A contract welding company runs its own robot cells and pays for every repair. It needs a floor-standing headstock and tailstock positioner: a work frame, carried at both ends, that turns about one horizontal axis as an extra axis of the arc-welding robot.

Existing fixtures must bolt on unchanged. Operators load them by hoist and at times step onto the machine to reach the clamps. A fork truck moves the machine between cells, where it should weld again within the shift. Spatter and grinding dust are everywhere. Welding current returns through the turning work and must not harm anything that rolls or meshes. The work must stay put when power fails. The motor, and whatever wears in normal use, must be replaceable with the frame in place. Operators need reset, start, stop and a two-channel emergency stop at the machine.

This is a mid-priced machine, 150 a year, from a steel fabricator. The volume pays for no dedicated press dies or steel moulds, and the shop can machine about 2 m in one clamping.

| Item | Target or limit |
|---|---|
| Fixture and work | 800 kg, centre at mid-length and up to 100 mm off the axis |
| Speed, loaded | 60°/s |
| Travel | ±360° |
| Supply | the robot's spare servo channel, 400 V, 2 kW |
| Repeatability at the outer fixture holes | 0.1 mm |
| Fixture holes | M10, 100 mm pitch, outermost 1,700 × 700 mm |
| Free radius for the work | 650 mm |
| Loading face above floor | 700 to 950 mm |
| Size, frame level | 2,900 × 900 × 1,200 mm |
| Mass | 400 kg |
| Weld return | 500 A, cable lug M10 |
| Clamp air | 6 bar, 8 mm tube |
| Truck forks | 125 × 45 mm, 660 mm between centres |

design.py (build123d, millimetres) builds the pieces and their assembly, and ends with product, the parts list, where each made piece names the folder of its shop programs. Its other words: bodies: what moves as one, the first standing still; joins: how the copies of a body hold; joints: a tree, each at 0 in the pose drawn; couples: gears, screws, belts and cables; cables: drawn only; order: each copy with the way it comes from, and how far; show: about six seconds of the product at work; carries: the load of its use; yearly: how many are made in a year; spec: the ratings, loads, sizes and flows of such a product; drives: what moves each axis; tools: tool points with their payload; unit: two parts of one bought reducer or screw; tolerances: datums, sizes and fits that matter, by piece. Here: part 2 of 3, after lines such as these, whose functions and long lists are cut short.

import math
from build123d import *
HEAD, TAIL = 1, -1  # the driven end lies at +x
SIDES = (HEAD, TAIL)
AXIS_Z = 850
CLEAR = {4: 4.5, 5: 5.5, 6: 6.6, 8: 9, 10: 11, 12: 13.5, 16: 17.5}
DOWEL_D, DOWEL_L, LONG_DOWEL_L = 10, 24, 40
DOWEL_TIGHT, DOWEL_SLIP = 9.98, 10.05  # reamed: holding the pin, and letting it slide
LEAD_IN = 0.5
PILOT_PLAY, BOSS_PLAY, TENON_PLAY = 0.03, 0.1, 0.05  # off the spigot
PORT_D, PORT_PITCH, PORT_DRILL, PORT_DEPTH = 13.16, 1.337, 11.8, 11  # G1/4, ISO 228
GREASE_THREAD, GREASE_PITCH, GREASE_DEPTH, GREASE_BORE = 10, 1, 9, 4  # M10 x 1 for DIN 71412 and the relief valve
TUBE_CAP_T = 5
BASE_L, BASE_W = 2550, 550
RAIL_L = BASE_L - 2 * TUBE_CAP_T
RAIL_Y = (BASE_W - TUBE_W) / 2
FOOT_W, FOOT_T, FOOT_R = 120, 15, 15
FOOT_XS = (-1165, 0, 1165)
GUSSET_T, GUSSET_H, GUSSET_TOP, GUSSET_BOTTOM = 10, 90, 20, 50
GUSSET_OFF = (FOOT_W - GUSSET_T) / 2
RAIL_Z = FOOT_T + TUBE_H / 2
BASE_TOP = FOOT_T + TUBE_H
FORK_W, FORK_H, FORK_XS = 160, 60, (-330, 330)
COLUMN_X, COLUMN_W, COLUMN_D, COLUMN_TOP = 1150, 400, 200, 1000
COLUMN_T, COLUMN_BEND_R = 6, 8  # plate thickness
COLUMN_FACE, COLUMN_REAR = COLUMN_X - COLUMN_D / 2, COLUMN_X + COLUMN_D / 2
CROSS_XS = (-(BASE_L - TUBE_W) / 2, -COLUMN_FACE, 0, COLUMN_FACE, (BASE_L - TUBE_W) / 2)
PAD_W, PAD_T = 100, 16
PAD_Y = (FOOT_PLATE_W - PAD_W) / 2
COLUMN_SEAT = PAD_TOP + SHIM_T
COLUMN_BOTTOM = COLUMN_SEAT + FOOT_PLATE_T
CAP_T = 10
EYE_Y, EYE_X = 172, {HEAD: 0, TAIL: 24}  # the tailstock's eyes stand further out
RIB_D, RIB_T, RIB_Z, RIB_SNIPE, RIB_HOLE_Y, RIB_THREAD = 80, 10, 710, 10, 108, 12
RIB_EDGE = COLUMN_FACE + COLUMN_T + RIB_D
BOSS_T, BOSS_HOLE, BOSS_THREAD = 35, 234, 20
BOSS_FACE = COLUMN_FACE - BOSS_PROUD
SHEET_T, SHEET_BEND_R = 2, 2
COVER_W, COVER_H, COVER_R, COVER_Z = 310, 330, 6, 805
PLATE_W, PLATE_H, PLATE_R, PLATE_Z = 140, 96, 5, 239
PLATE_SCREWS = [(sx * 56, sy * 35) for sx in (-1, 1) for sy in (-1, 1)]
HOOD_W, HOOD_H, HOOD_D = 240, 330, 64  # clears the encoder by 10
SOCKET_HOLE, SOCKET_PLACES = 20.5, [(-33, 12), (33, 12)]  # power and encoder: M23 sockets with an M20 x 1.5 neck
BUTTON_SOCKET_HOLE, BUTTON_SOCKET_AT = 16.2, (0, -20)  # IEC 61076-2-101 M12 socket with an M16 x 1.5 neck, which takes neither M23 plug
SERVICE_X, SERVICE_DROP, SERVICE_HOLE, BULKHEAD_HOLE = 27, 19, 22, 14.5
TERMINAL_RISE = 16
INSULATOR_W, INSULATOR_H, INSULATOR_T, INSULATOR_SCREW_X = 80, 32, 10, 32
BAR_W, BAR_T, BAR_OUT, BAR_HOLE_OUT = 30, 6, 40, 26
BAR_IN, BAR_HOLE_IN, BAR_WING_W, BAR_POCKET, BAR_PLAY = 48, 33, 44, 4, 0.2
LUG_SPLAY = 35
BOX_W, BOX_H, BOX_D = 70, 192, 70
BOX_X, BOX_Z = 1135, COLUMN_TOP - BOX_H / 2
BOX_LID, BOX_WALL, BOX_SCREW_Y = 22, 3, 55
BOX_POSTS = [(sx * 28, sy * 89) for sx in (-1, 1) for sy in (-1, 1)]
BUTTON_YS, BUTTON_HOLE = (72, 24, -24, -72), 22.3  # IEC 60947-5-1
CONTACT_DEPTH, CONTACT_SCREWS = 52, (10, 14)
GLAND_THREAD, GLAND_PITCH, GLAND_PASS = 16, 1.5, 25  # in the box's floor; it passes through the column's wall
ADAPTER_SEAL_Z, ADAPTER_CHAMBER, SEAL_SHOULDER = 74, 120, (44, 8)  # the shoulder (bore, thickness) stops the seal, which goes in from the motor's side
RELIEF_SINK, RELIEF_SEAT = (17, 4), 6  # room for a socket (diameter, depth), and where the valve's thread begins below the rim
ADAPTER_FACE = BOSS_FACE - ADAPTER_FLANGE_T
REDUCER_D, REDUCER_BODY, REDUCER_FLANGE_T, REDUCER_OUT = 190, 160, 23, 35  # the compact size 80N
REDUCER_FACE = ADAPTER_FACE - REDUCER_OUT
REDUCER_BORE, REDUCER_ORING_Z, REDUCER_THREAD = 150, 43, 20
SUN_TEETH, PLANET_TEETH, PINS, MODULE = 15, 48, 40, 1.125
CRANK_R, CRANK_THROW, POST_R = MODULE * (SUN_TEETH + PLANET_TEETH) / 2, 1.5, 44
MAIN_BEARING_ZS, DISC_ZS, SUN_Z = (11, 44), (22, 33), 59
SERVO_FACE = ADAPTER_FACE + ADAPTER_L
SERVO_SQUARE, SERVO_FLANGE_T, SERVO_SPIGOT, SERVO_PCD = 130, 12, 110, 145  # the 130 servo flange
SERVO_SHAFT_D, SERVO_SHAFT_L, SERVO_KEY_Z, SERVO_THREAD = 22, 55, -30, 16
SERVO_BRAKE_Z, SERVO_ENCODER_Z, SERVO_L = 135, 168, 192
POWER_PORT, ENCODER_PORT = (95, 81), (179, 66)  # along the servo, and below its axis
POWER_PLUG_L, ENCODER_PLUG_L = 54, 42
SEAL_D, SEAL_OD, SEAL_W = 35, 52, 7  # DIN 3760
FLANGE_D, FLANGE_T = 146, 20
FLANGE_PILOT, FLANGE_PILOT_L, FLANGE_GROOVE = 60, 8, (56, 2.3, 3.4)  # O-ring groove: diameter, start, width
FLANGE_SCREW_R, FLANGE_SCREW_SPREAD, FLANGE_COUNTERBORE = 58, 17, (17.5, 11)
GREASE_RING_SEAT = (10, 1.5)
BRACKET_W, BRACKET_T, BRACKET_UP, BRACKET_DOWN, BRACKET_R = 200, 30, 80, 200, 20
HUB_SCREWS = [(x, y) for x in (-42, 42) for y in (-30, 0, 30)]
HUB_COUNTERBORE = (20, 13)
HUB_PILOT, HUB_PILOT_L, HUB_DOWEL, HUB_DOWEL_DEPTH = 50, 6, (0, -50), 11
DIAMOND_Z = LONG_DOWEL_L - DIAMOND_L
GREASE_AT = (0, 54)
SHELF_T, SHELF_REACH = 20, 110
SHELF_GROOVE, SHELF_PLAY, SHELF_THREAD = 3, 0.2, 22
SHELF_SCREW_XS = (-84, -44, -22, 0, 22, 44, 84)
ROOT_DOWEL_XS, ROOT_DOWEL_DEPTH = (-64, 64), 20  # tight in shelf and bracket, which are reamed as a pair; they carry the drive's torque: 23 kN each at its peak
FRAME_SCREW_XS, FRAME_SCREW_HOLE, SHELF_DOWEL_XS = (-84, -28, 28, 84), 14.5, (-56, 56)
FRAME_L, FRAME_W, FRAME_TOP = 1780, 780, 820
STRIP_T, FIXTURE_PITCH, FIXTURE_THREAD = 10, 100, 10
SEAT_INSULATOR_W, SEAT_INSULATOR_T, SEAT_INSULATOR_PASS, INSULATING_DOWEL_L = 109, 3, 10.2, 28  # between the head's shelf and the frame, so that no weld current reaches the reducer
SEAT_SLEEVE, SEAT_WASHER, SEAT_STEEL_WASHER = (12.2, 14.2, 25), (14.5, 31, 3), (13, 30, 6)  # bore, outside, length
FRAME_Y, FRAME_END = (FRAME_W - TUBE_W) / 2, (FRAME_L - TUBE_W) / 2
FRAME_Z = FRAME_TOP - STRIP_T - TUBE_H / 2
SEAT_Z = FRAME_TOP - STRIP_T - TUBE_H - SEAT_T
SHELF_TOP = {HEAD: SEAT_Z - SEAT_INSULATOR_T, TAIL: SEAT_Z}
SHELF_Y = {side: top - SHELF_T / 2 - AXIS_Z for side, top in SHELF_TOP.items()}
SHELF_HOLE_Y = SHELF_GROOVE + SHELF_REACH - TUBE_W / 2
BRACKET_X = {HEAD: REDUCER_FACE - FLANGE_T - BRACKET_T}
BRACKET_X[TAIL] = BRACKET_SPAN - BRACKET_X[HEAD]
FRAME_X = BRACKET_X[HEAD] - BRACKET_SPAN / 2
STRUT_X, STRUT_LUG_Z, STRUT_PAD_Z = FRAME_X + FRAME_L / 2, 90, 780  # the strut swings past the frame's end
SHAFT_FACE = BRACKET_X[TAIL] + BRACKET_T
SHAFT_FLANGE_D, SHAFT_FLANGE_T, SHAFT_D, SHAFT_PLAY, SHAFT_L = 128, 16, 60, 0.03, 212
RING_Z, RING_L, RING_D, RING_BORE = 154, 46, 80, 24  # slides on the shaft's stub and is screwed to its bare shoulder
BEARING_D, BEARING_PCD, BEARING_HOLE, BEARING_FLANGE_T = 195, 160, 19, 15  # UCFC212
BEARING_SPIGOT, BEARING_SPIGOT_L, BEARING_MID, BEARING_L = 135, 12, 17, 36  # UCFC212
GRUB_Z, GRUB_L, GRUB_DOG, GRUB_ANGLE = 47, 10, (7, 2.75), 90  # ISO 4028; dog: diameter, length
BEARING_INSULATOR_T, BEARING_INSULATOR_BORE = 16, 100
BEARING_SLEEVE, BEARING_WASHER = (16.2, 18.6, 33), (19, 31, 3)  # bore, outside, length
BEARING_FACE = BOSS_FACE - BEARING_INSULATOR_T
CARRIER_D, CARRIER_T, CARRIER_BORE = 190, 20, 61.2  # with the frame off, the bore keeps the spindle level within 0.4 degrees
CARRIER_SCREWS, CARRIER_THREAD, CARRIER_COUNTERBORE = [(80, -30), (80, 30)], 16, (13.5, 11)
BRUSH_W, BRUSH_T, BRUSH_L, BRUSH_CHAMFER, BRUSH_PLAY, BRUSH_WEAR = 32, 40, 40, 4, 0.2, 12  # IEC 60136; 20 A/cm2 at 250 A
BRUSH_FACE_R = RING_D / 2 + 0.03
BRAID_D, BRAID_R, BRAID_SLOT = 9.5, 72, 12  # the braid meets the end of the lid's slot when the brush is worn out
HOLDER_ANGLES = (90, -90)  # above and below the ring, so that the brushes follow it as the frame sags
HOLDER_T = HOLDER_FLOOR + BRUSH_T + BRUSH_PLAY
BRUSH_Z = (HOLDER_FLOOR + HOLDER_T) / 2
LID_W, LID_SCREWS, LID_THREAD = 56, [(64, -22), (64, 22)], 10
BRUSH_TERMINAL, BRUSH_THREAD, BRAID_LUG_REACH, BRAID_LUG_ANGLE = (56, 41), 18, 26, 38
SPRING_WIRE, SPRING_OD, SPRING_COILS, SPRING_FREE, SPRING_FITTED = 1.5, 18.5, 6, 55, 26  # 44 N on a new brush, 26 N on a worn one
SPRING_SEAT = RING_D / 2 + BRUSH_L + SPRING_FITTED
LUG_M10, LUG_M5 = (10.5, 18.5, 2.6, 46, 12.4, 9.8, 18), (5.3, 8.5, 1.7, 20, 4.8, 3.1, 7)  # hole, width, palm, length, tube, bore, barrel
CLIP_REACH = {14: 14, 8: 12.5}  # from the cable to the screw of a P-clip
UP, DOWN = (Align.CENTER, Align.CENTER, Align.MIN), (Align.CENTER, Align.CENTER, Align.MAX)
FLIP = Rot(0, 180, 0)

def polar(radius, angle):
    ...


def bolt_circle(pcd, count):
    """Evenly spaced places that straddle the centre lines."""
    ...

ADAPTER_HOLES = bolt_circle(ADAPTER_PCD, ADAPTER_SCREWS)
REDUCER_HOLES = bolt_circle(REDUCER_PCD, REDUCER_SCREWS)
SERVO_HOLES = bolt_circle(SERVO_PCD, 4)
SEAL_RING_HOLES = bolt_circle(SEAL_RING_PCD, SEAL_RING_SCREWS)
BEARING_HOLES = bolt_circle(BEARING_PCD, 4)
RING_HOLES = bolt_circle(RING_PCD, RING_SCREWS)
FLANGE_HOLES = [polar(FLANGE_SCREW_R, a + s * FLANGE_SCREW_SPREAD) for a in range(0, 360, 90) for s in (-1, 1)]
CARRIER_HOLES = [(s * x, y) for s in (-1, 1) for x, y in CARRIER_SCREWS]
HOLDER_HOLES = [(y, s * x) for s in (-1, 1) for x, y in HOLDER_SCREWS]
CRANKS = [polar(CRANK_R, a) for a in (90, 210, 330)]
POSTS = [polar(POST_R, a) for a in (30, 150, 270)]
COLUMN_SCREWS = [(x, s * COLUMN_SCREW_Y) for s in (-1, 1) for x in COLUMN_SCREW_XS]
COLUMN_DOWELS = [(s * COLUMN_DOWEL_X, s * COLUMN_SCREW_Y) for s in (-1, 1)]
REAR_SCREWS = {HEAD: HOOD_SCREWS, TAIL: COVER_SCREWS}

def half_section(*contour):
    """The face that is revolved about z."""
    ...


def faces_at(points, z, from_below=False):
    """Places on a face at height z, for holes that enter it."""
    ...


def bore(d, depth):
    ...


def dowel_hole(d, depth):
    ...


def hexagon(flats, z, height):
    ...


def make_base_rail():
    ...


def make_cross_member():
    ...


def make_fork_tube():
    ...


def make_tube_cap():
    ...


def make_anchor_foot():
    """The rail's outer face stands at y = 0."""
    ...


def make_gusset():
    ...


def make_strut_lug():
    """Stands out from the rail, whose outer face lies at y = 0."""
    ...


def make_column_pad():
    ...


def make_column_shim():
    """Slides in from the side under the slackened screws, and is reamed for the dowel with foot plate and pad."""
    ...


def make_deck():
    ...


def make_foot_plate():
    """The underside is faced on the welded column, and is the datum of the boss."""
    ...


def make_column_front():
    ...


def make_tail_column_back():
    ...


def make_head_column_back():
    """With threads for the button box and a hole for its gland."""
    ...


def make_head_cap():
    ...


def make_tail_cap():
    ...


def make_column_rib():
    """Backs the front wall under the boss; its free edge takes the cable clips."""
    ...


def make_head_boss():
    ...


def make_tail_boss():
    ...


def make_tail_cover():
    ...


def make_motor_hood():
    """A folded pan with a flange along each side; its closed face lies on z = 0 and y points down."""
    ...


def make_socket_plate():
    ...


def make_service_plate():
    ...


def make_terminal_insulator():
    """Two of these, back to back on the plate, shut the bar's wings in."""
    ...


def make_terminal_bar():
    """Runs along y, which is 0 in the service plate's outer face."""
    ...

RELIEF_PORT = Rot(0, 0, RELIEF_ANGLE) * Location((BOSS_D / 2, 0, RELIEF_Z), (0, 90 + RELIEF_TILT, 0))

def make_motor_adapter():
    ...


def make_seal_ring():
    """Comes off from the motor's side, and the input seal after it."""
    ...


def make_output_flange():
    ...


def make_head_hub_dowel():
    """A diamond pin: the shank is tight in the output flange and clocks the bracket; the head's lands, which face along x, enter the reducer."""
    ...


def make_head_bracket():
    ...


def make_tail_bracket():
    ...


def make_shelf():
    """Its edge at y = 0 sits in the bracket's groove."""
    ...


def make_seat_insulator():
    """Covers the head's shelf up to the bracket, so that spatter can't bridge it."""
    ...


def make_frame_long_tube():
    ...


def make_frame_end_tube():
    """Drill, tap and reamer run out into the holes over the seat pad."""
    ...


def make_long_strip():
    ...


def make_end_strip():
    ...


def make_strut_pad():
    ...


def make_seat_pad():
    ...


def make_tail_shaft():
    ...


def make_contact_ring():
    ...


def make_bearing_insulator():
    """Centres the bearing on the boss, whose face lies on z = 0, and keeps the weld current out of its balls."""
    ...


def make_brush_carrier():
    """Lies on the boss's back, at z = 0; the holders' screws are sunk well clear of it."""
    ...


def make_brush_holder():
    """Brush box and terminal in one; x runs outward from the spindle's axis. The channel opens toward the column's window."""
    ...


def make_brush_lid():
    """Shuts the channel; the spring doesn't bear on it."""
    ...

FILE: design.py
def make_brush_spring():
    with BuildPart() as spring:
        Cylinder(SPRING_OD / 2, SPRING_FITTED, align=UP)
        Cylinder(SPRING_OD / 2 - SPRING_WIRE, SPRING_FITTED, align=UP, mode=Mode.SUBTRACT)
    return spring.part


# ---- Bought: copper-graphite brush, in the holder's coordinates. Its braid is among the cables.
def make_earth_brush():
    with BuildPart() as brush:
        with BuildSketch(Plane.XY.offset(BRUSH_Z)) as outline:
            Rectangle(RING_D / 2 + BRUSH_L, BRUSH_W, align=(Align.MIN, Align.CENTER))
            chamfer(outline.vertices().group_by(Axis.X)[-1], BRUSH_CHAMFER)
            Circle(BRUSH_FACE_R, mode=Mode.SUBTRACT)
        extrude(amount=BRUSH_T / 2, both=True)
        with faces_at([(BRAID_R, 0)], BRUSH_Z + BRUSH_T / 2):
            bore(BRAID_D + 0.3, BRUSH_T / 2)
    return brush.part


def make_braid_lug():
    """Angled tube terminal: the palm lies on z = 0 and the braid leaves along +z."""
    hole, width, palm, _, tube, wire, barrel = LUG_M10
    with BuildPart() as terminal:
        with BuildSketch():
            with Locations((BRAID_LUG_REACH / 2, 0)):
                SlotCenterToCenter(BRAID_LUG_REACH, width)
            Circle(hole / 2, mode=Mode.SUBTRACT)
        extrude(amount=palm)
        with Locations((BRAID_LUG_REACH, 0, palm + barrel)):
            Cylinder(tube / 2, barrel, align=DOWN)
            bore(wire, barrel - 1)
    return terminal.part


# ---- Bought: cycloidal reducer, size 80N. The output face lies on z = 0; teeth and lobes are left out.
def turned(*contour):
    with BuildPart() as piece:
        revolve(half_section(*contour), Axis.Z)
    return piece.part


def make_reducer_case():
    front, spigot, groove = REDUCER_OUT - REDUCER_FLANGE_T, REDUCER_BODY - PILOT_PLAY, REDUCER_ORING_Z
    with BuildPart() as case:
        revolve(half_section((REDUCER_BORE, 4), (REDUCER_BODY, 4, 1), (REDUCER_BODY, front), (REDUCER_D, front, 1), (REDUCER_D, REDUCER_OUT, 1), (spigot, REDUCER_OUT),
                             (spigot, groove - 2), (155, groove - 2), (155, groove + 2), (spigot, groove + 2), (spigot, 56, 1),
                             (REDUCER_BORE, 56), (REDUCER_BORE, 44), (140, 44), (140, 21), (REDUCER_BORE, 21)), Axis.Z)
        with faces_at(bolt_circle(140, PINS), DISC_ZS[0]):
            Cylinder(2.5, 21, align=UP)
        with faces_at(REDUCER_HOLES, REDUCER_OUT):
            bore(CLEAR[8], REDUCER_FLANGE_T)
    return case.part


def make_reducer_carrier():
    with BuildPart() as carrier:
        revolve(half_section((FLANGE_PILOT, 0, 1), (136, 0, LEAD_IN), (136, 11), (130, 11), (130, 21), (26, 21), (26, 9), (FLANGE_PILOT, 9)), Axis.Z)
        with faces_at(POSTS, 21):
            Cylinder(13, 23, align=UP)
        revolve(half_section((26, 44), (130, 44), (130, 54), (134, 54), (134, 58), (26, 58)), Axis.Z)
        with faces_at(CRANKS, 58):
            bore(24, 47)
        with faces_at(FLANGE_HOLES, 0, from_below=True):
            bore(10, 19)
        with faces_at([HUB_DOWEL], 0, from_below=True):
            dowel_hole(DOWEL_SLIP, 12)
        with faces_at([GREASE_AT], 21):
            bore(GREASE_BORE, 21)
    return carrier.part


def make_reducer_crank():
    """Crank shaft with its two eccentrics and its planet gear."""
    with BuildPart() as crank:
        with Locations((0, 0, 11)):
            Cylinder(11.97, 50, align=UP)
        with Locations((0, CRANK_THROW, DISC_ZS[0]), (0, -CRANK_THROW, DISC_ZS[1])):
            Cylinder(14.97, 10, align=UP)
        with Locations((0, 0, SUN_Z + 1)):
            Cylinder(MODULE * PLANET_TEETH / 2 - 0.05, 8, align=UP)
    return crank.part


def make_reducer_disc():
    with BuildPart() as disc:
        with BuildSketch():
            Circle(65.5)
            with Locations(*CRANKS, *POSTS):
                Circle(15, mode=Mode.SUBTRACT)
            Circle(13, mode=Mode.SUBTRACT)
        extrude(amount=10)
    return disc.part


def bearing_ring(inside, outside, width):
    """A rolling bearing inside a bought unit, drawn as one ring."""
    land = (outside - inside) / 4
    return turned((inside + 0.06, 0), (inside + land, 0), (inside + land, 1), (outside - land, 1), (outside - land, 0), (outside, 0),
                  (outside, width), (outside - land, width), (outside - land, width - 1), (inside + land, width - 1), (inside + land, width), (inside + 0.06, width))


def lip_seal(inside, outside, width):
    """The air side lies on z = 0."""
    return turned((inside + 3, 0), (outside, 0, LEAD_IN), (outside, width), (outside - 3, width), (outside - 3, 2), (inside + 5, 2), (inside + 5, width - 0.5), (inside + 3, width - 0.5), (inside, 0.7 * width))


def make_reducer_input_gear():
    """The key carries the torque; the screw only keeps the gear on the shaft."""
    hub, floor, end = SUN_Z + 12, SERVO_FACE - SERVO_SHAFT_L - REDUCER_FACE, SERVO_FACE - 10 - REDUCER_FACE
    sun = MODULE * SUN_TEETH - 0.1
    with BuildPart() as gear:
        revolve(half_section((CLEAR[6], SUN_Z), (sun, SUN_Z, 1), (sun, hub), (SEAL_D, hub, 2), (SEAL_D, end, 1), (SERVO_SHAFT_D, end, LEAD_IN), (SERVO_SHAFT_D, floor), (CLEAR[6], floor)), Axis.Z)
        with Locations((0, SERVO_SHAFT_D / 2, end)):
            Box(6, 5.6, end - floor, align=DOWN, mode=Mode.SUBTRACT)  # DIN 6885 keyway
    return gear.part


# ---- Bought: AC servo with brake and absolute encoder. The flange face lies on z = 0.
def servo_outline(z):
    """Square, with its corners relieved for the mounting screws."""
    with BuildSketch(Plane.XY.offset(z)) as outline:
        Rectangle(SERVO_SQUARE, SERVO_SQUARE)
        with GridLocations(SERVO_SQUARE, SERVO_SQUARE, 2, 2):
            RectangleRounded(46, 46, 9, mode=Mode.SUBTRACT)
    return outline.sketch


def servo_port(port):
    return Location((0, -port[1], port[0]), (90, 0, 0))


def make_servo_housing():
    with BuildPart() as housing:
        with BuildSketch():
            RectangleRounded(SERVO_SQUARE, SERVO_SQUARE, 20)
            with Locations(*SERVO_HOLES):
                Circle(CLEAR[8] / 2, mode=Mode.SUBTRACT)
        extrude(amount=SERVO_FLANGE_T)
        extrude(servo_outline(SERVO_FLANGE_T), SERVO_BRAKE_Z - SERVO_FLANGE_T)
        revolve(half_section((0, -6), (SERVO_SPIGOT - PILOT_PLAY, -6, LEAD_IN), (SERVO_SPIGOT - PILOT_PLAY, 0), (0, 0)), Axis.Z)
        with Locations(servo_port(POWER_PORT)):
            Box(40, 40, POWER_PORT[1] - SERVO_SQUARE / 2, align=DOWN)
            Cylinder(15, 14, align=UP)
        revolve(half_section((0, -6), (26, -6), (26, 2), (52, 2), (52, 17), (112, 17), (112, 120), (47, 120), (47, 134), (24, 134), (24, SERVO_BRAKE_Z), (0, SERVO_BRAKE_Z)), Axis.Z, mode=Mode.SUBTRACT)
    return housing.part


def make_servo_stator():
    """Laminations, with the winding's heads at both ends."""
    return turned((76, 20), (104, 20, 3), (104, 32), (112, 32), (112, 106), (104, 106), (104, 118, 3), (76, 118), (76, 106), (70, 106), (70, 32), (76, 32))


def make_servo_rotor():
    """Shaft with its magnets, brake disc and code disc."""
    shaft = SERVO_SHAFT_D - 0.02
    with BuildPart() as rotor:
        revolve(half_section((0, -SERVO_SHAFT_L), (shaft, -SERVO_SHAFT_L, 1), (shaft, 0), (25, 0), (25, 17), (30, 17), (30, 32), (68, 32), (68, 106), (26, 106), (26, 120), (20, 120),
                             (20, 154), (84, 154), (84, 158), (12, 158), (12, 176), (36, 176), (36, 178), (0, 178)), Axis.Z)
        with BuildSketch(Plane.XZ.offset(-SERVO_SHAFT_D / 2)):
            with Locations((0, SERVO_KEY_Z)):
                SlotOverall(32, 6, rotation=90)
        extrude(amount=3.5, mode=Mode.SUBTRACT)
        with faces_at([(0, 0)], -SERVO_SHAFT_L, from_below=True):
            bore(6, 16)
    return rotor.part


def make_servo_brake():
    """Coil body, sprung armature and end plate, which close on the rotor's disc."""
    with BuildPart() as brake:
        extrude(servo_outline(SERVO_BRAKE_Z), SERVO_ENCODER_Z - SERVO_BRAKE_Z)
        revolve(half_section((0, SERVO_BRAKE_Z), (30, SERVO_BRAKE_Z), (30, 153.8), (90, 153.8), (90, 158.2), (16, 158.2), (16, SERVO_ENCODER_Z), (0, SERVO_ENCODER_Z)), Axis.Z, mode=Mode.SUBTRACT)
    return brake.part


def make_servo_encoder():
    with BuildPart() as cap:
        revolve(half_section((94, SERVO_ENCODER_Z), (100, SERVO_ENCODER_Z), (100, SERVO_L, 3), (0, SERVO_L), (0, SERVO_L - 2.5), (74, SERVO_L - 2.5), (74, 182.6), (94, 182.6)), Axis.Z)
        with Locations(servo_port(ENCODER_PORT) * Pos(0, 0, -18)):
            Cylinder(10, 28, align=UP)
    return cap.part


def make_servo_encoder_board():
    with BuildPart() as board:
        with Locations((0, 0, 181)):
            Cylinder(42, 1.6, align=UP)
            with Locations((0, 14, 0)):
                Box(8, 8, 2, align=DOWN)  # the sensor, over the code disc
    return board.part


def servo_plug(thread, length):
    """Keyed plug with a coupling nut, which seats on z = 0."""
    grip, cable = thread / 2, thread / 2
    return turned((thread, 0), (thread + 5, 0, 1), (thread + 5, grip + 4, 1), (thread, grip + 4), (thread, length - 10), (cable + 4, length), (cable, length), (cable, length - 8), (0, length - 8), (0, grip), (thread, grip))


# ---- Bought: piloted flange bearing unit UCFC212. The flange's back lies on z = 0.
def make_bearing_housing():
    spigot = BEARING_SPIGOT - PILOT_PLAY
    with BuildPart() as housing:
        revolve(half_section((106, -BEARING_SPIGOT_L), (spigot, -BEARING_SPIGOT_L, 1), (spigot, 0), (BEARING_D, 0, 1), (BEARING_D, BEARING_FLANGE_T, 1),
                             (126, BEARING_FLANGE_T), (122, BEARING_L, 1), (106, BEARING_L)), Axis.Z)
        with faces_at(BEARING_HOLES, BEARING_FLANGE_T):
            bore(BEARING_HOLE, BEARING_FLANGE_T)
        with Locations(Location((0, -58, 25), (90, 0, 0))):
            Cylinder(3.5, 16, align=UP)  # grease nipple
        with Locations((0, 0, BEARING_MID)):
            Sphere(55.02, mode=Mode.SUBTRACT)
    return housing.part


def make_bearing_outer_ring():
    with BuildPart() as ring:
        with Locations((0, 0, BEARING_MID)):
            Sphere(55)
            Cylinder(60, 27, mode=Mode.INTERSECT)
            Cylinder(37.85, 27, mode=Mode.SUBTRACT)
    return ring.part


GRUB_PLACE = Rot(0, 0, GRUB_ANGLE) * Location((SHAFT_D / 2 + 0.2 - GRUB_DOG[1] + GRUB_L, 0, GRUB_Z), (0, 90, 0))  # the screw's outer end; it stops clear of the shaft


def make_bearing_inner_ring():
    front, back = BEARING_MID + 39.7, BEARING_MID - 25.4
    with BuildPart() as ring:
        revolve(half_section((SHAFT_D, back, 1.5), (75.6, back, 0.6), (75.6, front, 0.6), (SHAFT_D, front, 1.5)), Axis.Z)
        with Locations(GRUB_PLACE * Pos(0, 0, 1)):
            bore(10, GRUB_L + 1)
    return ring.part


# ---- Bought: button box and its operators. The panel's front lies on z = 0.
def box_half(height):
    """The closed side lies on z = 0."""
    with BuildPart() as half:
        with BuildSketch():
            RectangleRounded(BOX_W, BOX_H, 4)
        extrude(amount=height)
        with BuildSketch(Plane.XY.offset(BOX_WALL)):
            Rectangle(BOX_W - 2 * BOX_WALL, BOX_H - 2 * BOX_WALL)
            with Locations(*BOX_POSTS):
                RectangleRounded(12, 12, 3, mode=Mode.SUBTRACT)
        extrude(amount=height, mode=Mode.SUBTRACT)
    return half.part


def make_button_box():
    with BuildPart() as box:
        add(box_half(BOX_D - BOX_LID))
        with faces_at(BOX_POSTS, BOX_D - BOX_LID):
            bore(4, 12)
        with faces_at([(0, -BOX_SCREW_Y), (0, BOX_SCREW_Y)], BOX_WALL):
            bore(CLEAR[5], BOX_WALL)
        with faces_at([(0, 0)], BOX_WALL):
            bore(GLAND_THREAD + 0.2, BOX_WALL)
    return box.part


def make_button_box_lid():
    with BuildPart() as lid:
        add(box_half(BOX_LID))
        with faces_at(BOX_POSTS, 0, from_below=True):
            bore(CLEAR[4], BOX_LID)
            bore(8, 5)
        with faces_at([(0, y) for y in BUTTON_YS], BOX_WALL):
            bore(BUTTON_HOLE, BOX_WALL)
    return lid.part


def make_operator():
    return turned((0, -18), (22, -18, LEAD_IN), (22, 0), (29.5, 0), (29.5, 11, 2), (22.6, 11), (22.6, 5), (0, 5))


def make_button_cap():
    return turned((0, 5), (22.5, 5), (22.5, 11, 0.8), (0, 11))


def make_stop_mushroom():
    with BuildPart() as head:
        revolve(half_section((0, 5), (22.5, 5), (22.5, 20), (40, 20, 1.5), (40, 39), (0, 39)), Axis.Z)
        fillet(head.edges().group_by(Axis.Z)[-1], 9)
    return head.part


def make_operator_nut():
    with BuildPart() as nut:
        with BuildSketch(Plane.XY.offset(-BOX_WALL)):
            Circle(14)
            with PolarLocations(14, 12):
                Circle(1, mode=Mode.SUBTRACT)
            Circle(11, mode=Mode.SUBTRACT)
        extrude(amount=-5)
    return nut.part


def make_contact_block():
    with BuildPart() as block:
        with BuildSketch(Plane.XY.offset(-14)):
            RectangleRounded(30, 40, 2)
        extrude(amount=-10)
        with Locations((0, 0, -14)):
            bore(22.05, 4)
        with faces_at([(s * CONTACT_SCREWS[0], 0) for s in (-1, 1)], -24):
            Box(9.6, 38, CONTACT_DEPTH - 24, align=DOWN)
        with faces_at([(sx * CONTACT_SCREWS[0], sy * CONTACT_SCREWS[1]) for sx in (-1, 1) for sy in (-1, 1)], -CONTACT_DEPTH, from_below=True):
            bore(6.6, 3)
    return block.part


# ---- Bought: sockets, fittings, lugs and clips
def panel_fitting(flats, thread, behind, front_d, front_l, bore_d):
    """A hexagon that seats on z = 0, a thread behind it and a barrel in front."""
    with BuildPart() as fitting:
        revolve(half_section((0, -behind), (thread, -behind, LEAD_IN), (thread, 0), (front_d, 0), (front_d, front_l, 1), (0, front_l)), Axis.Z)
        add(hexagon(flats, 0, 5))
        with Locations((0, 0, front_l)):
            bore(bore_d, front_l + behind)
    return fitting.part


def m23_socket(key_angle, *rings):
    """Its keyed insert has rings of pins: radius, count, diameter."""
    with BuildPart() as socket:
        add(panel_fitting(26, 20, 16, 23, 22, 17))
        with Locations((0, 0, -10)):
            Cylinder(8.5, 20, align=UP)
        with Locations((0, 0, 10)):
            for radius, count, d in rings:
                with PolarLocations(radius, count):
                    Cylinder(d / 2, 8, align=UP)
            with PolarLocations(8.25, 1, key_angle):
                Box(1.5, 2, 10, align=UP)
    return socket.part


def make_power_socket():
    return m23_socket(90, (5.5, 4, 2), (2.2, 4, 1))


def make_signal_socket():
    return m23_socket(110, (5.8, 9, 1), (2.2, 3, 1))


def make_button_socket():
    """M12 socket with its keyed insert."""
    with BuildPart() as socket:
        revolve(half_section((0, -19), (8.4, -19), (8.4, -15), (16, -15), (16, 0), (20, 0), (20, 4, 0.4), (12, 4), (12, -5), (8.4, -5), (8.4, 3.5), (0, 3.5)), Axis.Z)
        with Locations((0, 0, 3.5)):
            with PolarLocations(3.1, 9, 110):
                bore(1, 8)
            with PolarLocations(1.2, 3, 90):
                bore(1, 8)
            with Locations((0, 4.2)):
                Box(0.9, 0.7, 8, align=DOWN, mode=Mode.SUBTRACT)
    return socket.part


def make_union_body():
    with BuildPart() as body:
        revolve(half_section((10.06, 5), (22, 5, 1), (22, 38, 2), (0, 38), (0, 32), (6, 32), (6, 24), (10.06, 24)), Axis.Z)
        with Locations(Location((0, -28, 29), (90, 0, 0))):
            Cylinder(7, 22, align=DOWN)
            bore(8.2, 16)
            bore(5, 28)
    return body.part


def lug(hole, width, palm, length, tube, wire, barrel):
    """Tube terminal: the palm lies on z = 0 and the wire leaves along +x."""
    end = length - width / 2
    with BuildPart() as terminal:
        with BuildSketch():
            Circle(width / 2)
            Rectangle(end - barrel, width, align=(Align.MIN, Align.CENTER))
            Circle(hole / 2, mode=Mode.SUBTRACT)
        extrude(amount=palm)
        with Locations(Location((end, 0, tube / 2), (0, 90, 0))):
            Cylinder(tube / 2, barrel + 1, align=DOWN)
            bore(wire, barrel - 1)
    return terminal.part


def p_clip(d):
    """The cable runs along y; the screw stands at the origin."""
    with BuildPart() as clip:
        with BuildSketch(Plane.XZ):
            with Locations((-CLIP_REACH[d], 0)):
                Rectangle(CLIP_REACH[d] + 6, 1.8, align=(Align.MIN, Align.MIN))
                with Locations((0, d / 2 + 2.3)):
                    Circle(d / 2 + 2.3)
                    Circle(d / 2, mode=Mode.SUBTRACT)
        extrude(amount=6, both=True)
        with Locations((0, 0, 1.8)):
            bore(5.3, 1.8)
    return clip.part


# ---- Bought: standard parts
CAP_HEADS = {4: (7, 3), 6: (10, 5), 8: (13, 6), 10: (16, 8), 12: (18, 10), 16: (24, 14)}  # head, key


def cap_screw(d, length):
    head, key = CAP_HEADS[d]
    with BuildPart() as screw:
        revolve(half_section((0, -length), (d, -length, 0.6), (d, 0), (head, 0), (head, d, d / 10), (0, d)), Axis.Z)
        add(hexagon(key, 0.45 * d, d), mode=Mode.SUBTRACT)
    return screw.part


def button_screw_m5(length):
    with BuildPart() as screw:
        revolve(half_section((0, -length), (5, -length, 0.6), (5, 0), (9.5, 0), (9.5, 0.4), (8.6, 1.1), (6.6, 2.1), (3.8, 2.75), (0, 2.75)), Axis.Z)
        add(hexagon(3, 1.1, 2), mode=Mode.SUBTRACT)
    return screw.part


def hex_bolt_m10(length):
    with BuildPart() as bolt:
        revolve(half_section((0, -length), (10, -length, 0.6), (10, 0), (0, 0)), Axis.Z)
        add(hexagon(16, 0, 6.4))
    return bolt.part


def nut(d, flats, height):
    with BuildPart() as piece:
        add(hexagon(flats, 0, height))
        with Locations((0, 0, height)):
            bore(d, height)
    return piece.part


def washer(inside, outside, t):
    return turned((inside, 0), (outside, 0), (outside, t), (inside, t))


def dowel(length):
    return turned((0, 0), (DOWEL_D, 0, 1), (DOWEL_D, length, 1), (0, length))


def o_ring(inside, cord):
    with BuildPart() as ring:
        Torus((inside + cord) / 2, cord / 2)
    return ring.part


def make_eye_bolt():
    with BuildPart() as eye:
        revolve(half_section((0, -17), (10, -17, 0.9), (10, 0), (25, 0), (25, 3.6), (6, 8), (0, 8)), Axis.Z)
        with Locations(Location((0, 0, 22.5), (90, 0, 0))):
            Torus(17.5, 5)
    return eye.part


def make_grease_nipple():
    """The long pattern."""
    with BuildPart() as nipple:
        revolve(half_section((0, -5.5), (GREASE_THREAD, -5.5, 0.6), (GREASE_THREAD, 0), (9, 0), (9, 13), (6, 13), (4.9, 14.4), (4.9, 15.8), (6.5, 16.8), (6.5, 17.9), (3.2, 20.5), (0, 20.5)), Axis.Z)
        add(hexagon(11, 0, 8))
        with Locations((0, 0, 13)):
            bore(2.5, 18.5)
    return nipple.part


def make_relief_valve():
    """Its taper thread seals before the hexagon seats; the poppet is drawn shut."""
    with BuildPart() as valve:
        revolve(half_section((0, -6), (GREASE_THREAD, -6, 0.6), (GREASE_THREAD, 2), (9, 2), (9, 9), (7, 9), (7, 11, 1), (0, 11)), Axis.Z)
        add(hexagon(11, 2, 5))
        with Locations((0, 0, 9)):
            bore(5, 15)
    return valve.part


def make_grub_screw():
    dog, shoulder = GRUB_DOG[0], GRUB_DOG[1] - GRUB_L
    with BuildPart() as screw:
        revolve(half_section((0, -GRUB_L), (dog, -GRUB_L, 0.3), (dog, shoulder), (10, shoulder, 0.6), (10, 0, 0.6), (0, 0)), Axis.Z)
        add(hexagon(5, -4, 4), mode=Mode.SUBTRACT)
    return screw.part


def make_key():
    with BuildPart() as key:
        with BuildSketch():
            SlotOverall(32, 6, rotation=90)
        extrude(amount=6)
    return key.part


# ---- Places
def outward(side, x, z=AXIS_Z):
    """On the centre plane, x from the machine's middle: z points away from the frame and y is up."""
    return Plane((side * x, 0, z), x_dir=(0, side, 0), z_dir=(side, 0, 0)).location


def inward(side, x, z=AXIS_Z):
    return outward(side, x, z) * FLIP


def level(side, x, z):
    """Lying flat, with its x pointing away from the frame."""
    return Location((side * x, 0, z), (0, 0, 90 - 90 * side))


def at(place, points, z=0):
    return [place * Pos(x, y, z) for x, y in points]


ACROSS = Rot(0, 0, 90)
AT_REDUCER, AT_SERVO, AT_SHAFT = outward(HEAD, REDUCER_FACE), outward(HEAD, SERVO_FACE), outward(TAIL, SHAFT_FACE)
AT_RELIEF = outward(HEAD, ADAPTER_FACE) * RELIEF_PORT * Pos(0, 0, -RELIEF_SEAT)
AT_SOCKETS = at(outward(HEAD, COLUMN_REAR + SHEET_T, PLATE_Z), [*SOCKET_PLACES, BUTTON_SOCKET_AT])
AT_BOX = Plane((BOX_X, COLUMN_W / 2, BOX_Z), x_dir=(-1, 0, 0), z_dir=(0, 1, 0)).location
AT_GLAND = AT_BOX * FLIP
AT_BUTTONS = at(AT_BOX, [(0, y) for y in BUTTON_YS], BOX_D)
AT_TERMINAL = outward(TAIL, COLUMN_REAR + SHEET_T, PLATE_Z + TERMINAL_RISE)
AT_BAR = AT_TERMINAL * Rot(90, 0, 0) * Pos(0, 0, -BAR_T / 2)
AT_STUD = AT_BAR * Pos(0, -BAR_HOLE_IN, 0)
AT_BULKHEAD = outward(TAIL, COLUMN_REAR + SHEET_T, PLATE_Z - SERVICE_DROP) * Pos(SERVICE_X, 0, 0)
AT_UNION = AT_SHAFT * Location((0, 0, SHAFT_L), (0, 0, -45))
AT_BEARING, AT_CARRIER = inward(TAIL, BEARING_FACE), outward(TAIL, BOSS_FACE + BOSS_T)
AT_HOLDERS = [AT_CARRIER * Location((0, 0, CARRIER_T), (0, 0, a)) for a in HOLDER_ANGLES]
AT_BRUSH_TERMINALS = [p * Pos(*BRUSH_TERMINAL, HOLDER_T) for p in AT_HOLDERS]
AT_BRUSH_LUGS = [p * Rot(0, 0, a) for p, a in zip(AT_BRUSH_TERMINALS, (115, 92))]
AT_BRAID_LUGS = [p * Location((0, 0, LUG_M10[2]), (0, 0, BRAID_LUG_ANGLE)) for p in AT_BRUSH_TERMINALS]
AT_BAR_LUGS = [AT_STUD * Location((0, 0, BAR_T), (0, 0, LUG_SPLAY - 90)), AT_STUD * FLIP * Rot(0, 0, LUG_SPLAY - 90)]
AT_LEAD_CLIPS = [outward(TAIL, RIB_EDGE, RIB_Z) * Rot(0, 0, a) * Pos(-RIB_HOLE_Y, 0, 0) for a in (180, 0)]
AT_BUTTON_CLIP = outward(HEAD, RIB_EDGE, RIB_Z) * Rot(0, 0, 180) * Pos(-RIB_HOLE_Y, 0, 0)
AT_EARTH_LUG = outward(HEAD, RIB_EDGE, RIB_Z) * Location((-RIB_HOLE_Y, 0, 0), (0, 0, -90))
AT_FEET = [Location((x, s * BASE_W / 2, 0), (0, 0, 90 - 90 * s)) for s in (-1, 1) for x in FOOT_XS]
AT_PADS = [Location((side * COLUMN_X, s * PAD_Y, BASE_TOP), (0, 0, 90 - 90 * s)) for s in (-1, 1) for side in SIDES]
AT_SHELVES = [level(s, BRACKET_X[s] + SHELF_GROOVE, SHELF_TOP[s] - SHELF_T) * ACROSS for s in SIDES]
AT_HEAD_SEAT, AT_TAIL_SEAT = [[p * Pos(x, SHELF_HOLE_Y, 0) * FLIP for x in FRAME_SCREW_XS] for p in AT_SHELVES]

if __name__ == "__main__":
    rail, cross_member, fork_tube, tube_cap = make_base_rail(), make_cross_member(), make_fork_tube(), make_tube_cap()
    foot, gusset, pad, foot_plate = make_anchor_foot(), make_gusset(), make_column_pad(), make_foot_plate()
    front, rib, eye, shelf, seat_pad = make_column_front(), make_column_rib(), make_eye_bolt(), make_shelf(), make_seat_pad()
    long_tube, end_tube, long_strip, end_strip = make_frame_long_tube(), make_frame_end_tube(), make_long_strip(), make_end_strip()
    holder, brush, spring, insulator = make_brush_holder(), make_earth_brush(), make_brush_spring(), make_terminal_insulator()
    crank, disc, main_bearing = make_reducer_crank(), make_reducer_disc(), bearing_ring(130, REDUCER_BORE, 10)
    operator, button_cap, operator_nut, contact_block = make_operator(), make_button_cap(), make_operator_nut(), make_contact_block()
    socket_nut, lead_lug, lead_clip, braid_lug = nut(20, 24, 4), lug(*LUG_M10), p_clip(14), make_braid_lug()
    shim, brush_lid = make_column_shim(), make_brush_lid()
    strut_lug, strut_pad = make_strut_lug(), make_strut_pad()
    m4x25, m6x25, m8x25, m8x35, m8x40, m8x60 = cap_screw(4, 25), cap_screw(6, 25), cap_screw(8, 25), cap_screw(8, 35), cap_screw(8, 40), cap_screw(8, 60)
    m10x25, m10x40, m10x45, m12x35, m12x40, m12x50 = cap_screw(10, 25), cap_screw(10, 40), cap_screw(10, 45), cap_screw(12, 35), cap_screw(12, 40), cap_screw(12, 50)
    m16x35, m16x60, m5x10, m5x30, lug_bolt = cap_screw(16, 35), cap_screw(16, 60), button_screw_m5(10), button_screw_m5(30), hex_bolt_m10(25)
    m16_washer, m12_washer, m10_washer, m8_washer, m6_washer = washer(17, 30, 3), washer(13, 24, 2.5), washer(10.5, 20, 2), washer(8.4, 16, 1.6), washer(6.4, 12, 1.6)
    lock_washer, lug_spring_washer = washer(16.2, 24.4, 3.5), washer(10.2, 18.1, 2.2)
    seat_sleeve, seat_washer, seat_steel_washer = washer(*SEAT_SLEEVE), washer(*SEAT_WASHER), washer(*SEAT_STEEL_WASHER)
    bearing_sleeve, bearing_washer = washer(*BEARING_SLEEVE), washer(*BEARING_WASHER)
    pin, long_pin, insulating_pin = dowel(DOWEL_L), dowel(LONG_DOWEL_L), dowel(INSULATING_DOWEL_L)
    m5_nut, grease_ring = nut(5, 8, 4.7), o_ring(6, 2)
    palm = LUG_M10[2]
    assembly = Compound(children=[
        *[Location((0, s * RAIL_Y, RAIL_Z), (0, 0, 90 - 90 * s)) * rail for s in (-1, 1)],  # Base rail
        *[Pos(x, 0, RAIL_Z) * ACROSS * cross_member for x in CROSS_XS],  # Cross member
        *[Pos(x, 0, RAIL_Z) * ACROSS * fork_tube for x in FORK_XS],  # Fork tube
        *[Pos(0, s * RAIL_Y, 0) * outward(side, RAIL_L / 2, RAIL_Z) * tube_cap for s in (-1, 1) for side in SIDES],  # Rail cap
        *[p * foot for p in AT_FEET],  # Anchor foot
        *[p * Plane.YZ.offset(s * GUSSET_OFF - GUSSET_T / 2).location * Pos(0, FOOT_T, 0) * gusset for p in AT_FEET for s in (-1, 1)],  # Gusset
        *[Pos(0, s * BASE_W / 2, 0) * outward(HEAD, STRUT_X, STRUT_LUG_Z) * Rot(0, 0, -90 * s) * strut_lug for s in (-1, 1)],  # Strut lug
        *[p * pad for p in AT_PADS],  # Column pad
        *[p * Pos(0, 0, PAD_T) * shim for p in AT_PADS],  # Column shim
        Pos(0, 0, BASE_TOP) * make_deck(),  # Deck-1
        *[level(s, COLUMN_X, COLUMN_SEAT) * foot_plate for s in SIDES],  # Foot plate
        *[outward(s, COLUMN_FACE) * front for s in SIDES],  # Column front
        inward(HEAD, COLUMN_REAR) * make_head_column_back(),  # Head column back-1
        inward(TAIL, COLUMN_REAR) * make_tail_column_back(),  # Tail column back-1
        level(HEAD, COLUMN_X, COLUMN_TOP - CAP_T) * make_head_cap(),  # Head cap-1
        level(TAIL, COLUMN_X, COLUMN_TOP - CAP_T) * make_tail_cap(),  # Tail cap-1
        *[level(s, COLUMN_FACE + COLUMN_T, RIB_Z - RIB_T / 2) * rib for s in SIDES],  # Column rib
        outward(HEAD, BOSS_FACE) * make_head_boss(),  # Head boss-1
        outward(TAIL, BOSS_FACE) * make_tail_boss(),  # Tail boss-1
        *[p * pin for s in SIDES for p in at(level(s, COLUMN_X, COLUMN_BOTTOM), COLUMN_DOWELS, -DOWEL_L)],  # Column dowel
        *[p * lock_washer for s in SIDES for p in at(level(s, COLUMN_X, COLUMN_BOTTOM), COLUMN_SCREWS)],  # Column lock washer
        *[p * m16x35 for s in SIDES for p in at(level(s, COLUMN_X, COLUMN_BOTTOM), COLUMN_SCREWS, 3.5)],  # Column screw
        *[level(s, COLUMN_X, COLUMN_TOP) * Pos(EYE_X[s], k * EYE_Y, 0) * eye for s in SIDES for k in (-1, 1)],  # Lifting eye
        outward(HEAD, ADAPTER_FACE) * make_motor_adapter(),  # Motor adapter-1
        *[p * m10x40 for p in at(inward(HEAD, ADAPTER_FACE), ADAPTER_HOLES)],  # Adapter screw
        inward(HEAD, ADAPTER_FACE + ADAPTER_SEAL_Z + SEAL_W) * lip_seal(SEAL_D, SEAL_OD, SEAL_W),  # Input seal-1
        outward(HEAD, ADAPTER_FACE + ADAPTER_SEAL_Z + SEAL_W) * make_seal_ring(),  # Seal ring-1
        *[p * m5x10 for p in at(outward(HEAD, ADAPTER_FACE + ADAPTER_SEAL_Z + SEAL_W), SEAL_RING_HOLES, SHEET_T)],  # Seal ring screw
        AT_RELIEF * make_relief_valve(),  # Relief valve-1
        AT_REDUCER * make_reducer_case(),  # Reducer case-1
        AT_REDUCER * make_reducer_carrier(),  # Reducer carrier-1
        *[AT_REDUCER * Pos(0, 0, z) * main_bearing for z in MAIN_BEARING_ZS],  # Reducer main bearing
        AT_REDUCER * Pos(0, 0, 4) * lip_seal(134.2, REDUCER_BORE, 6),  # Reducer output seal-1
        *[p * crank for p in at(AT_REDUCER, CRANKS)],  # Reducer crank and planet
        *[AT_REDUCER * Pos(0, s * CRANK_THROW, z) * disc for s, z in zip((1, -1), DISC_ZS)],  # Reducer cycloid disc
        AT_REDUCER * make_reducer_input_gear(),  # Reducer input gear-1
        AT_REDUCER * Pos(0, 0, REDUCER_ORING_Z) * o_ring(155, 3),  # Reducer O-ring-1
        *[p * m8x40 for p in at(inward(HEAD, ADAPTER_FACE - REDUCER_FLANGE_T), REDUCER_HOLES)],  # Reducer screw
        inward(HEAD, REDUCER_FACE + SUN_Z) * washer(6.2, 10, 1),  # Input gear sealing ring-1
        inward(HEAD, REDUCER_FACE + SUN_Z - 1) * cap_screw(6, 30),  # Input gear screw-1
        AT_SERVO * make_servo_housing(),  # Servo housing-1
        AT_SERVO * make_servo_stator(),  # Servo stator-1
        AT_SERVO * make_servo_rotor(),  # Servo rotor-1
        AT_SERVO * Pos(0, 0, 2) * bearing_ring(25, 52, 15),  # Servo front bearing-1
        AT_SERVO * Pos(0, 0, 120) * bearing_ring(20, 47, 14),  # Servo rear bearing-1
        AT_SERVO * make_servo_brake(),  # Servo brake-1
        AT_SERVO * make_servo_encoder(),  # Servo encoder-1
        AT_SERVO * make_servo_encoder_board(),  # Servo encoder board-1
        AT_SERVO * Location((0, SERVO_SHAFT_D / 2 - 3.5, SERVO_KEY_Z), (-90, 0, 0)) * make_key(),  # Servo key-1
        *[p * m8x25 for p in at(AT_SERVO, SERVO_HOLES, SERVO_FLANGE_T)],  # Servo screw
        AT_SERVO * servo_port(POWER_PORT) * servo_plug(30, POWER_PLUG_L),  # Motor plug-1
        AT_SERVO * servo_port(ENCODER_PORT) * servo_plug(20, ENCODER_PLUG_L),  # Encoder plug-1
        outward(HEAD, REDUCER_FACE - FLANGE_T) * make_output_flange(),  # Output flange-1
        AT_REDUCER * Pos(0, 0, FLANGE_GROOVE[1] + FLANGE_GROOVE[2] / 2) * o_ring(FLANGE_GROOVE[0], 2.5),  # Flange O-ring-1
        *[AT_REDUCER * Pos(*GREASE_AT, z) * grease_ring for z in (-GREASE_RING_SEAT[1] / 2, GREASE_RING_SEAT[1] / 2 - FLANGE_T)],  # Grease O-ring
        *[p * m10x25 for p in at(inward(HEAD, REDUCER_FACE - FLANGE_T + FLANGE_COUNTERBORE[1]), FLANGE_HOLES)],  # Flange screw
        AT_REDUCER * Pos(*HUB_DOWEL, -DIAMOND_Z) * make_head_hub_dowel(),  # Head hub dowel-1
        outward(HEAD, BRACKET_X[HEAD]) * make_head_bracket(),  # Head bracket-1
        outward(TAIL, BRACKET_X[TAIL]) * make_tail_bracket(),  # Tail bracket-1
        inward(HEAD, BRACKET_X[HEAD]) * Pos(*GREASE_AT, 0) * make_grease_nipple(),  # Grease nipple-1
        *[p * m12x35 for s in SIDES for p in at(inward(s, BRACKET_X[s] + HUB_COUNTERBORE[1]), HUB_SCREWS)],  # Hub screw
        *[p * shelf for p in AT_SHELVES],  # Shelf
        *[p * m10x45 for s in SIDES for p in at(outward(s, BRACKET_X[s] + BRACKET_T), [(x, SHELF_Y[s]) for x in SHELF_SCREW_XS])],  # Shelf screw
        *[p * long_pin for s in SIDES for p in at(outward(s, BRACKET_X[s] + SHELF_GROOVE), [(x, SHELF_Y[s]) for x in ROOT_DOWEL_XS], -ROOT_DOWEL_DEPTH)],  # Shelf dowel
        AT_SHELVES[0] * Pos(0, 0, SHELF_T) * make_seat_insulator(),  # Seat insulator-1
        *[AT_SHELVES[0] * Pos(x, SHELF_HOLE_Y, SHELF_T - DOWEL_L / 2) * insulating_pin for x in SHELF_DOWEL_XS],  # Insulating dowel
        *[p * Pos(0, 0, SEAT_WASHER[2] - SEAT_SLEEVE[2]) * seat_sleeve for p in AT_HEAD_SEAT],  # Seat sleeve
        *[p * seat_washer for p in AT_HEAD_SEAT],  # Seat insulating washer
        *[p * Pos(0, 0, SEAT_WASHER[2]) * seat_steel_washer for p in AT_HEAD_SEAT],  # Seat washer
        *[p * Pos(0, 0, SEAT_WASHER[2] + SEAT_STEEL_WASHER[2]) * m12x50 for p in AT_HEAD_SEAT],  # Seat screw
        *[AT_SHELVES[1] * Pos(x, SHELF_HOLE_Y, SHELF_T - DOWEL_L / 2) * pin for x in SHELF_DOWEL_XS],  # Frame dowel
        *[p * m12_washer for p in AT_TAIL_SEAT],  # Frame washer
        *[p * Pos(0, 0, 2.5) * m12x40 for p in AT_TAIL_SEAT],  # Frame screw
        *[Pos(FRAME_X, s * FRAME_Y, FRAME_Z) * long_tube for s in (-1, 1)],  # Frame long tube
        *[Pos(FRAME_X + s * FRAME_END, 0, FRAME_Z) * ACROSS * end_tube for s in SIDES],  # Frame end tube
        *[Pos(FRAME_X, s * FRAME_Y, 0) * outward(side, FRAME_L / 2 - TUBE_CAP_T, FRAME_Z) * tube_cap for s in (-1, 1) for side in SIDES],  # Frame cap
        *[Pos(FRAME_X, s * FRAME_Y, FRAME_TOP - STRIP_T) * long_strip for s in (-1, 1)],  # Long strip
        *[Pos(FRAME_X + s * FRAME_END, 0, FRAME_TOP - STRIP_T) * ACROSS * end_strip for s in SIDES],  # End strip
        *[Pos(FRAME_X + s * FRAME_END, 0, SEAT_Z) * ACROSS * seat_pad for s in SIDES],  # Seat pad
        *[Pos(0, s * FRAME_Y, 0) * outward(HEAD, STRUT_X, STRUT_PAD_Z) * strut_pad for s in (-1, 1)],  # Strut pad
        AT_SHAFT * make_tail_shaft(),  # Tail shaft-1
        AT_SHAFT * Pos(*HUB_DOWEL, -10) * pin,  # Tail hub dowel-1
        outward(TAIL, BOSS_FACE) * make_bearing_insulator(),  # Bearing insulator-1
        AT_BEARING * make_bearing_housing(),  # Tail bearing housing-1
        AT_BEARING * make_bearing_outer_ring(),  # Tail bearing outer ring-1
        AT_BEARING * make_bearing_inner_ring(),  # Tail bearing inner ring-1
        AT_BEARING * GRUB_PLACE * make_grub_screw(),  # Grub screw-1
        *[p * bearing_sleeve for p in at(AT_BEARING, BEARING_HOLES, -BEARING_INSULATOR_T)],  # Bearing sleeve
        *[p * bearing_washer for p in at(AT_BEARING, BEARING_HOLES, BEARING_FLANGE_T)],  # Bearing insulating washer
        *[p * m16_washer for p in at(AT_BEARING, BEARING_HOLES, BEARING_FLANGE_T + BEARING_WASHER[2])],  # Bearing washer
        *[p * m16x60 for p in at(AT_BEARING, BEARING_HOLES, BEARING_FLANGE_T + BEARING_WASHER[2] + 3)],  # Bearing screw
        AT_SHAFT * Pos(0, 0, RING_Z) * make_contact_ring(),  # Contact ring-1
        *[p * m8_washer for p in at(AT_SHAFT, RING_HOLES, RING_Z + RING_L)],  # Ring washer
        *[p * m8x60 for p in at(AT_SHAFT, RING_HOLES, RING_Z + RING_L + 1.6)],  # Ring screw
        AT_CARRIER * make_brush_carrier(),  # Brush carrier-1
        *[p * m8_washer for p in at(AT_CARRIER, CARRIER_HOLES, CARRIER_T)],  # Carrier washer
        *[p * m8x35 for p in at(AT_CARRIER, CARRIER_HOLES, CARRIER_T + 1.6)],  # Carrier screw
        *[p * holder for p in AT_HOLDERS],  # Brush holder
        *[p * FLIP * m6_washer for p in at(AT_CARRIER, HOLDER_HOLES, CARRIER_COUNTERBORE[1])],  # Holder washer
        *[p * FLIP * m6x25 for p in at(AT_CARRIER, HOLDER_HOLES, CARRIER_COUNTERBORE[1] - 1.6)],  # Holder screw
        *[p * brush for p in AT_HOLDERS],  # Earth brush
        *[p * Location((SPRING_SEAT - SPRING_FITTED, 0, BRUSH_Z), (0, 90, 0)) * spring for p in AT_HOLDERS],  # Brush spring
        *[p * Pos(0, 0, HOLDER_T) * brush_lid for p in AT_HOLDERS],  # Brush lid
        *[q * m5x10 for p in AT_HOLDERS for q in at(p, LID_SCREWS, HOLDER_T + SHEET_T)],  # Brush lid screw
        *[p * lead_lug for p in AT_BRUSH_LUGS + AT_BAR_LUGS],  # Lead lug
        *[p * braid_lug for p in AT_BRAID_LUGS],  # Braid lug
        *[p * Pos(0, 0, palm) * m10_washer for p in AT_BRAID_LUGS + AT_BAR_LUGS],  # Lug washer
        *[p * Pos(0, 0, palm + 2) * lug_spring_washer for p in AT_BRAID_LUGS],  # Lug spring washer
        *[p * Pos(0, 0, palm + 2 + 2.2) * lug_bolt for p in AT_BRAID_LUGS],  # Brush bolt
        AT_BAR_LUGS[1] * Pos(0, 0, palm + 2) * lug_bolt,  # Terminal bolt-1
        AT_BAR_LUGS[0] * Pos(0, 0, palm + 2) * nut(10, 16, 8.4),  # Terminal nut-1
        AT_BAR * make_terminal_bar(),  # Terminal bar-1
        *[p * insulator for p in (AT_TERMINAL, AT_TERMINAL * Pos(0, 0, -SHEET_T) * FLIP)],  # Terminal insulator
        *[AT_TERMINAL * Pos(s * INSULATOR_SCREW_X, 0, INSULATOR_T) * m5x30 for s in (-1, 1)],  # Insulator screw
        *[AT_TERMINAL * Pos(s * INSULATOR_SCREW_X, 0, -SHEET_T - INSULATOR_T) * FLIP * m5_nut for s in (-1, 1)],  # Insulator nut
        *[p * lead_clip for p in AT_LEAD_CLIPS],  # Lead clip
        AT_BULKHEAD * panel_fitting(17, 14, 20, 14, 12, 8.2),  # Air bulkhead-1
        AT_BULKHEAD * Pos(0, 0, -SHEET_T) * FLIP * nut(14, 17, 4),  # Air bulkhead nut-1
        AT_UNION * panel_fitting(17, PORT_D, 7, 10, 24, 6),  # Rotary union stem-1
        AT_UNION * make_union_body(),  # Rotary union body-1
        AT_SHAFT * Pos(0, 0, -HUB_PILOT_L) * FLIP * panel_fitting(16, PORT_D, 7, 13.8, 21, 8.2),  # Air outlet-1
        outward(TAIL, COLUMN_REAR, PLATE_Z) * make_service_plate(),  # Service plate-1
        outward(TAIL, COLUMN_REAR, COVER_Z) * make_tail_cover(),  # Tail cover-1
        outward(HEAD, COLUMN_REAR, PLATE_Z) * make_socket_plate(),  # Socket plate-1
        outward(HEAD, COLUMN_REAR + HOOD_D, COVER_Z) * Rot(180, 0, 0) * make_motor_hood(),  # Motor hood-1
        *[p * m5x10 for s in SIDES for z, holes in ((COVER_Z, REAR_SCREWS[s]), (PLATE_Z, PLATE_SCREWS)) for p in at(outward(s, COLUMN_REAR + SHEET_T, z), holes)],  # Cover screw
        AT_SOCKETS[0] * make_power_socket(),  # Power socket-1
        AT_SOCKETS[1] * make_signal_socket(),  # Signal socket-1
        *[p * Pos(0, 0, -SHEET_T) * FLIP * socket_nut for p in AT_SOCKETS[:2]],  # Socket nut
        AT_SOCKETS[2] * make_button_socket(),  # Button socket-1
        AT_SOCKETS[2] * Pos(0, 0, -SHEET_T) * FLIP * nut(16, 19, 3),  # Button socket nut-1
        AT_EARTH_LUG * lug(*LUG_M5),  # Earth lug-1
        AT_BUTTON_CLIP * p_clip(8),  # Button cable clip-1
        *[p * Pos(0, 0, z) * m5x10 for p, z in ((AT_EARTH_LUG, LUG_M5[2]), (AT_BUTTON_CLIP, 1.8), (AT_LEAD_CLIPS[0], 1.8), (AT_LEAD_CLIPS[1], 1.8))],  # Rib screw
        AT_GLAND * panel_fitting(19, GLAND_THREAD, 7, 18, 23, 9),  # Cable gland-1
        AT_BOX * make_button_box(),  # Button box-1
        AT_BOX * Pos(0, 0, BOX_WALL) * nut(GLAND_THREAD, 19, 4),  # Gland nut-1
        *[AT_BOX * Pos(0, s * BOX_SCREW_Y, BOX_WALL) * washer(5.3, 10, 1) for s in (-1, 1)],  # Box sealing washer
        *[AT_BOX * Pos(0, s * BOX_SCREW_Y, BOX_WALL + 1) * m5x10 for s in (-1, 1)],  # Box screw
        AT_BOX * Pos(0, 0, BOX_D) * FLIP * make_button_box_lid(),  # Button box lid-1
        *[p * m4x25 for p in at(AT_BOX, BOX_POSTS, BOX_D - 5)],  # Lid screw
        *[p * operator for p in AT_BUTTONS[:3]],  # Push button
        AT_BUTTONS[0] * button_cap,  # Reset button cap-1
        AT_BUTTONS[1] * button_cap,  # Start button cap-1
        AT_BUTTONS[2] * button_cap,  # Stop button cap-1
        *[p * operator_nut for p in AT_BUTTONS[:3]],  # Push button nut
        *[p * contact_block for p in AT_BUTTONS[:3]],  # Push button contacts
        AT_BUTTONS[3] * operator,  # Emergency stop body-1
        AT_BUTTONS[3] * make_stop_mushroom(),  # Emergency stop head-1
        AT_BUTTONS[3] * operator_nut,  # Emergency stop nut-1
        AT_BUTTONS[3] * contact_block,  # Emergency stop contacts-1
    ])


# ---- Product
def copies(name, *numbers):
    """copies("Pin", 3) is Pin-1 to Pin-3; copies("Pin", 4, 6) is Pin-4 to Pin-6."""
    first, last = (1, *numbers)[-2:]
    return [f"{name}-{k}" for k in range(first, last + 1)]


def made(folder, material, finish):
    return {"folder": folder, "material": material, "finish": finish}


def bought(name, material, finish, grams, *threads):
    return {"bought": name, "material": material, "finish": finish, "grams": grams, **({"threads": list(threads)} if threads else {})}


def thread(male, d, pitch, z0, z1, place=Pos()):
    return {"male": male, "d": d, "pitch": pitch, "from": list((place * Pos(0, 0, z0)).position), "to": list((place * Pos(0, 0, z1)).position)}


def put(names, way, travel):
    return {"put": [names] if isinstance(names, str) else names, "from": list(way), "travel": travel}


def through(place, point, way):
    """A cable's point and direction, given in a piece's coordinates."""
    start = (place * Pos(*point)).position
    return ["base", list(start), list(((place * Pos(*point) * Pos(*way)).position - start).normalized())]


def hanging(x, y, z):
    return ["base", [x, y, z], [0, 0, -1]]


def lug_mouth(place, size, way):
    return through(place, (size[3] - size[1] / 2, 0, size[4] / 2), (way, 0, 0))


def button_core(k, button, block, terminal, lane):
    x, y, start = block * CONTACT_SCREWS[0], BUTTON_YS[button] + terminal * CONTACT_SCREWS[1], polar(2.9, 36 * (k + 1))
    way = math.copysign(1, y)
    floor = [through(AT_BOX, (lane, along, 13.5), (0, way, 0)) for along in (way * 11, y - way * 12)] if lane else []
    points = [through(AT_BOX, (*start, 0), ABOVE), through(AT_BOX, (*start, 6), ABOVE), *floor, through(AT_BOX, (x, y, BOX_D - CONTACT_DEPTH + 3), ABOVE)]
    return {"d": 1.4, "finish": "blue plastic", "through": points}


def braid(holder, terminal):
    """From the brush's side, in a slack half circle, down into its lug."""
    mouth = LUG_M10[2] + LUG_M10[6]
    start, end = through(holder, (BRAID_R, 0, HOLDER_T + LUG_M10[2] + mouth), ABOVE), through(terminal, (BRAID_LUG_REACH, 0, mouth), BELOW)
    chord = Vector(*end[1]) - Vector(*start[1])
    crown = Vector(*start[1]) + chord / 2 + Vector(*start[2]) * chord.length / 2
    return {"d": BRAID_D, "finish": "copper", "through": [through(holder, (BRAID_R, 0, HOLDER_T - 1), ABOVE), start, ["base", list(crown), list(chord.normalized())], end]}


def weld(one, others):
    return [[one, other, "weld"] for other in others]


S235, S355 = "mild steel S235", "structural steel S355"
DARK, PALE, YELLOW, BLACK = "#48484b paint", "#e4e4e6 paint", "#f2ee1e paint", "#38383a paint"
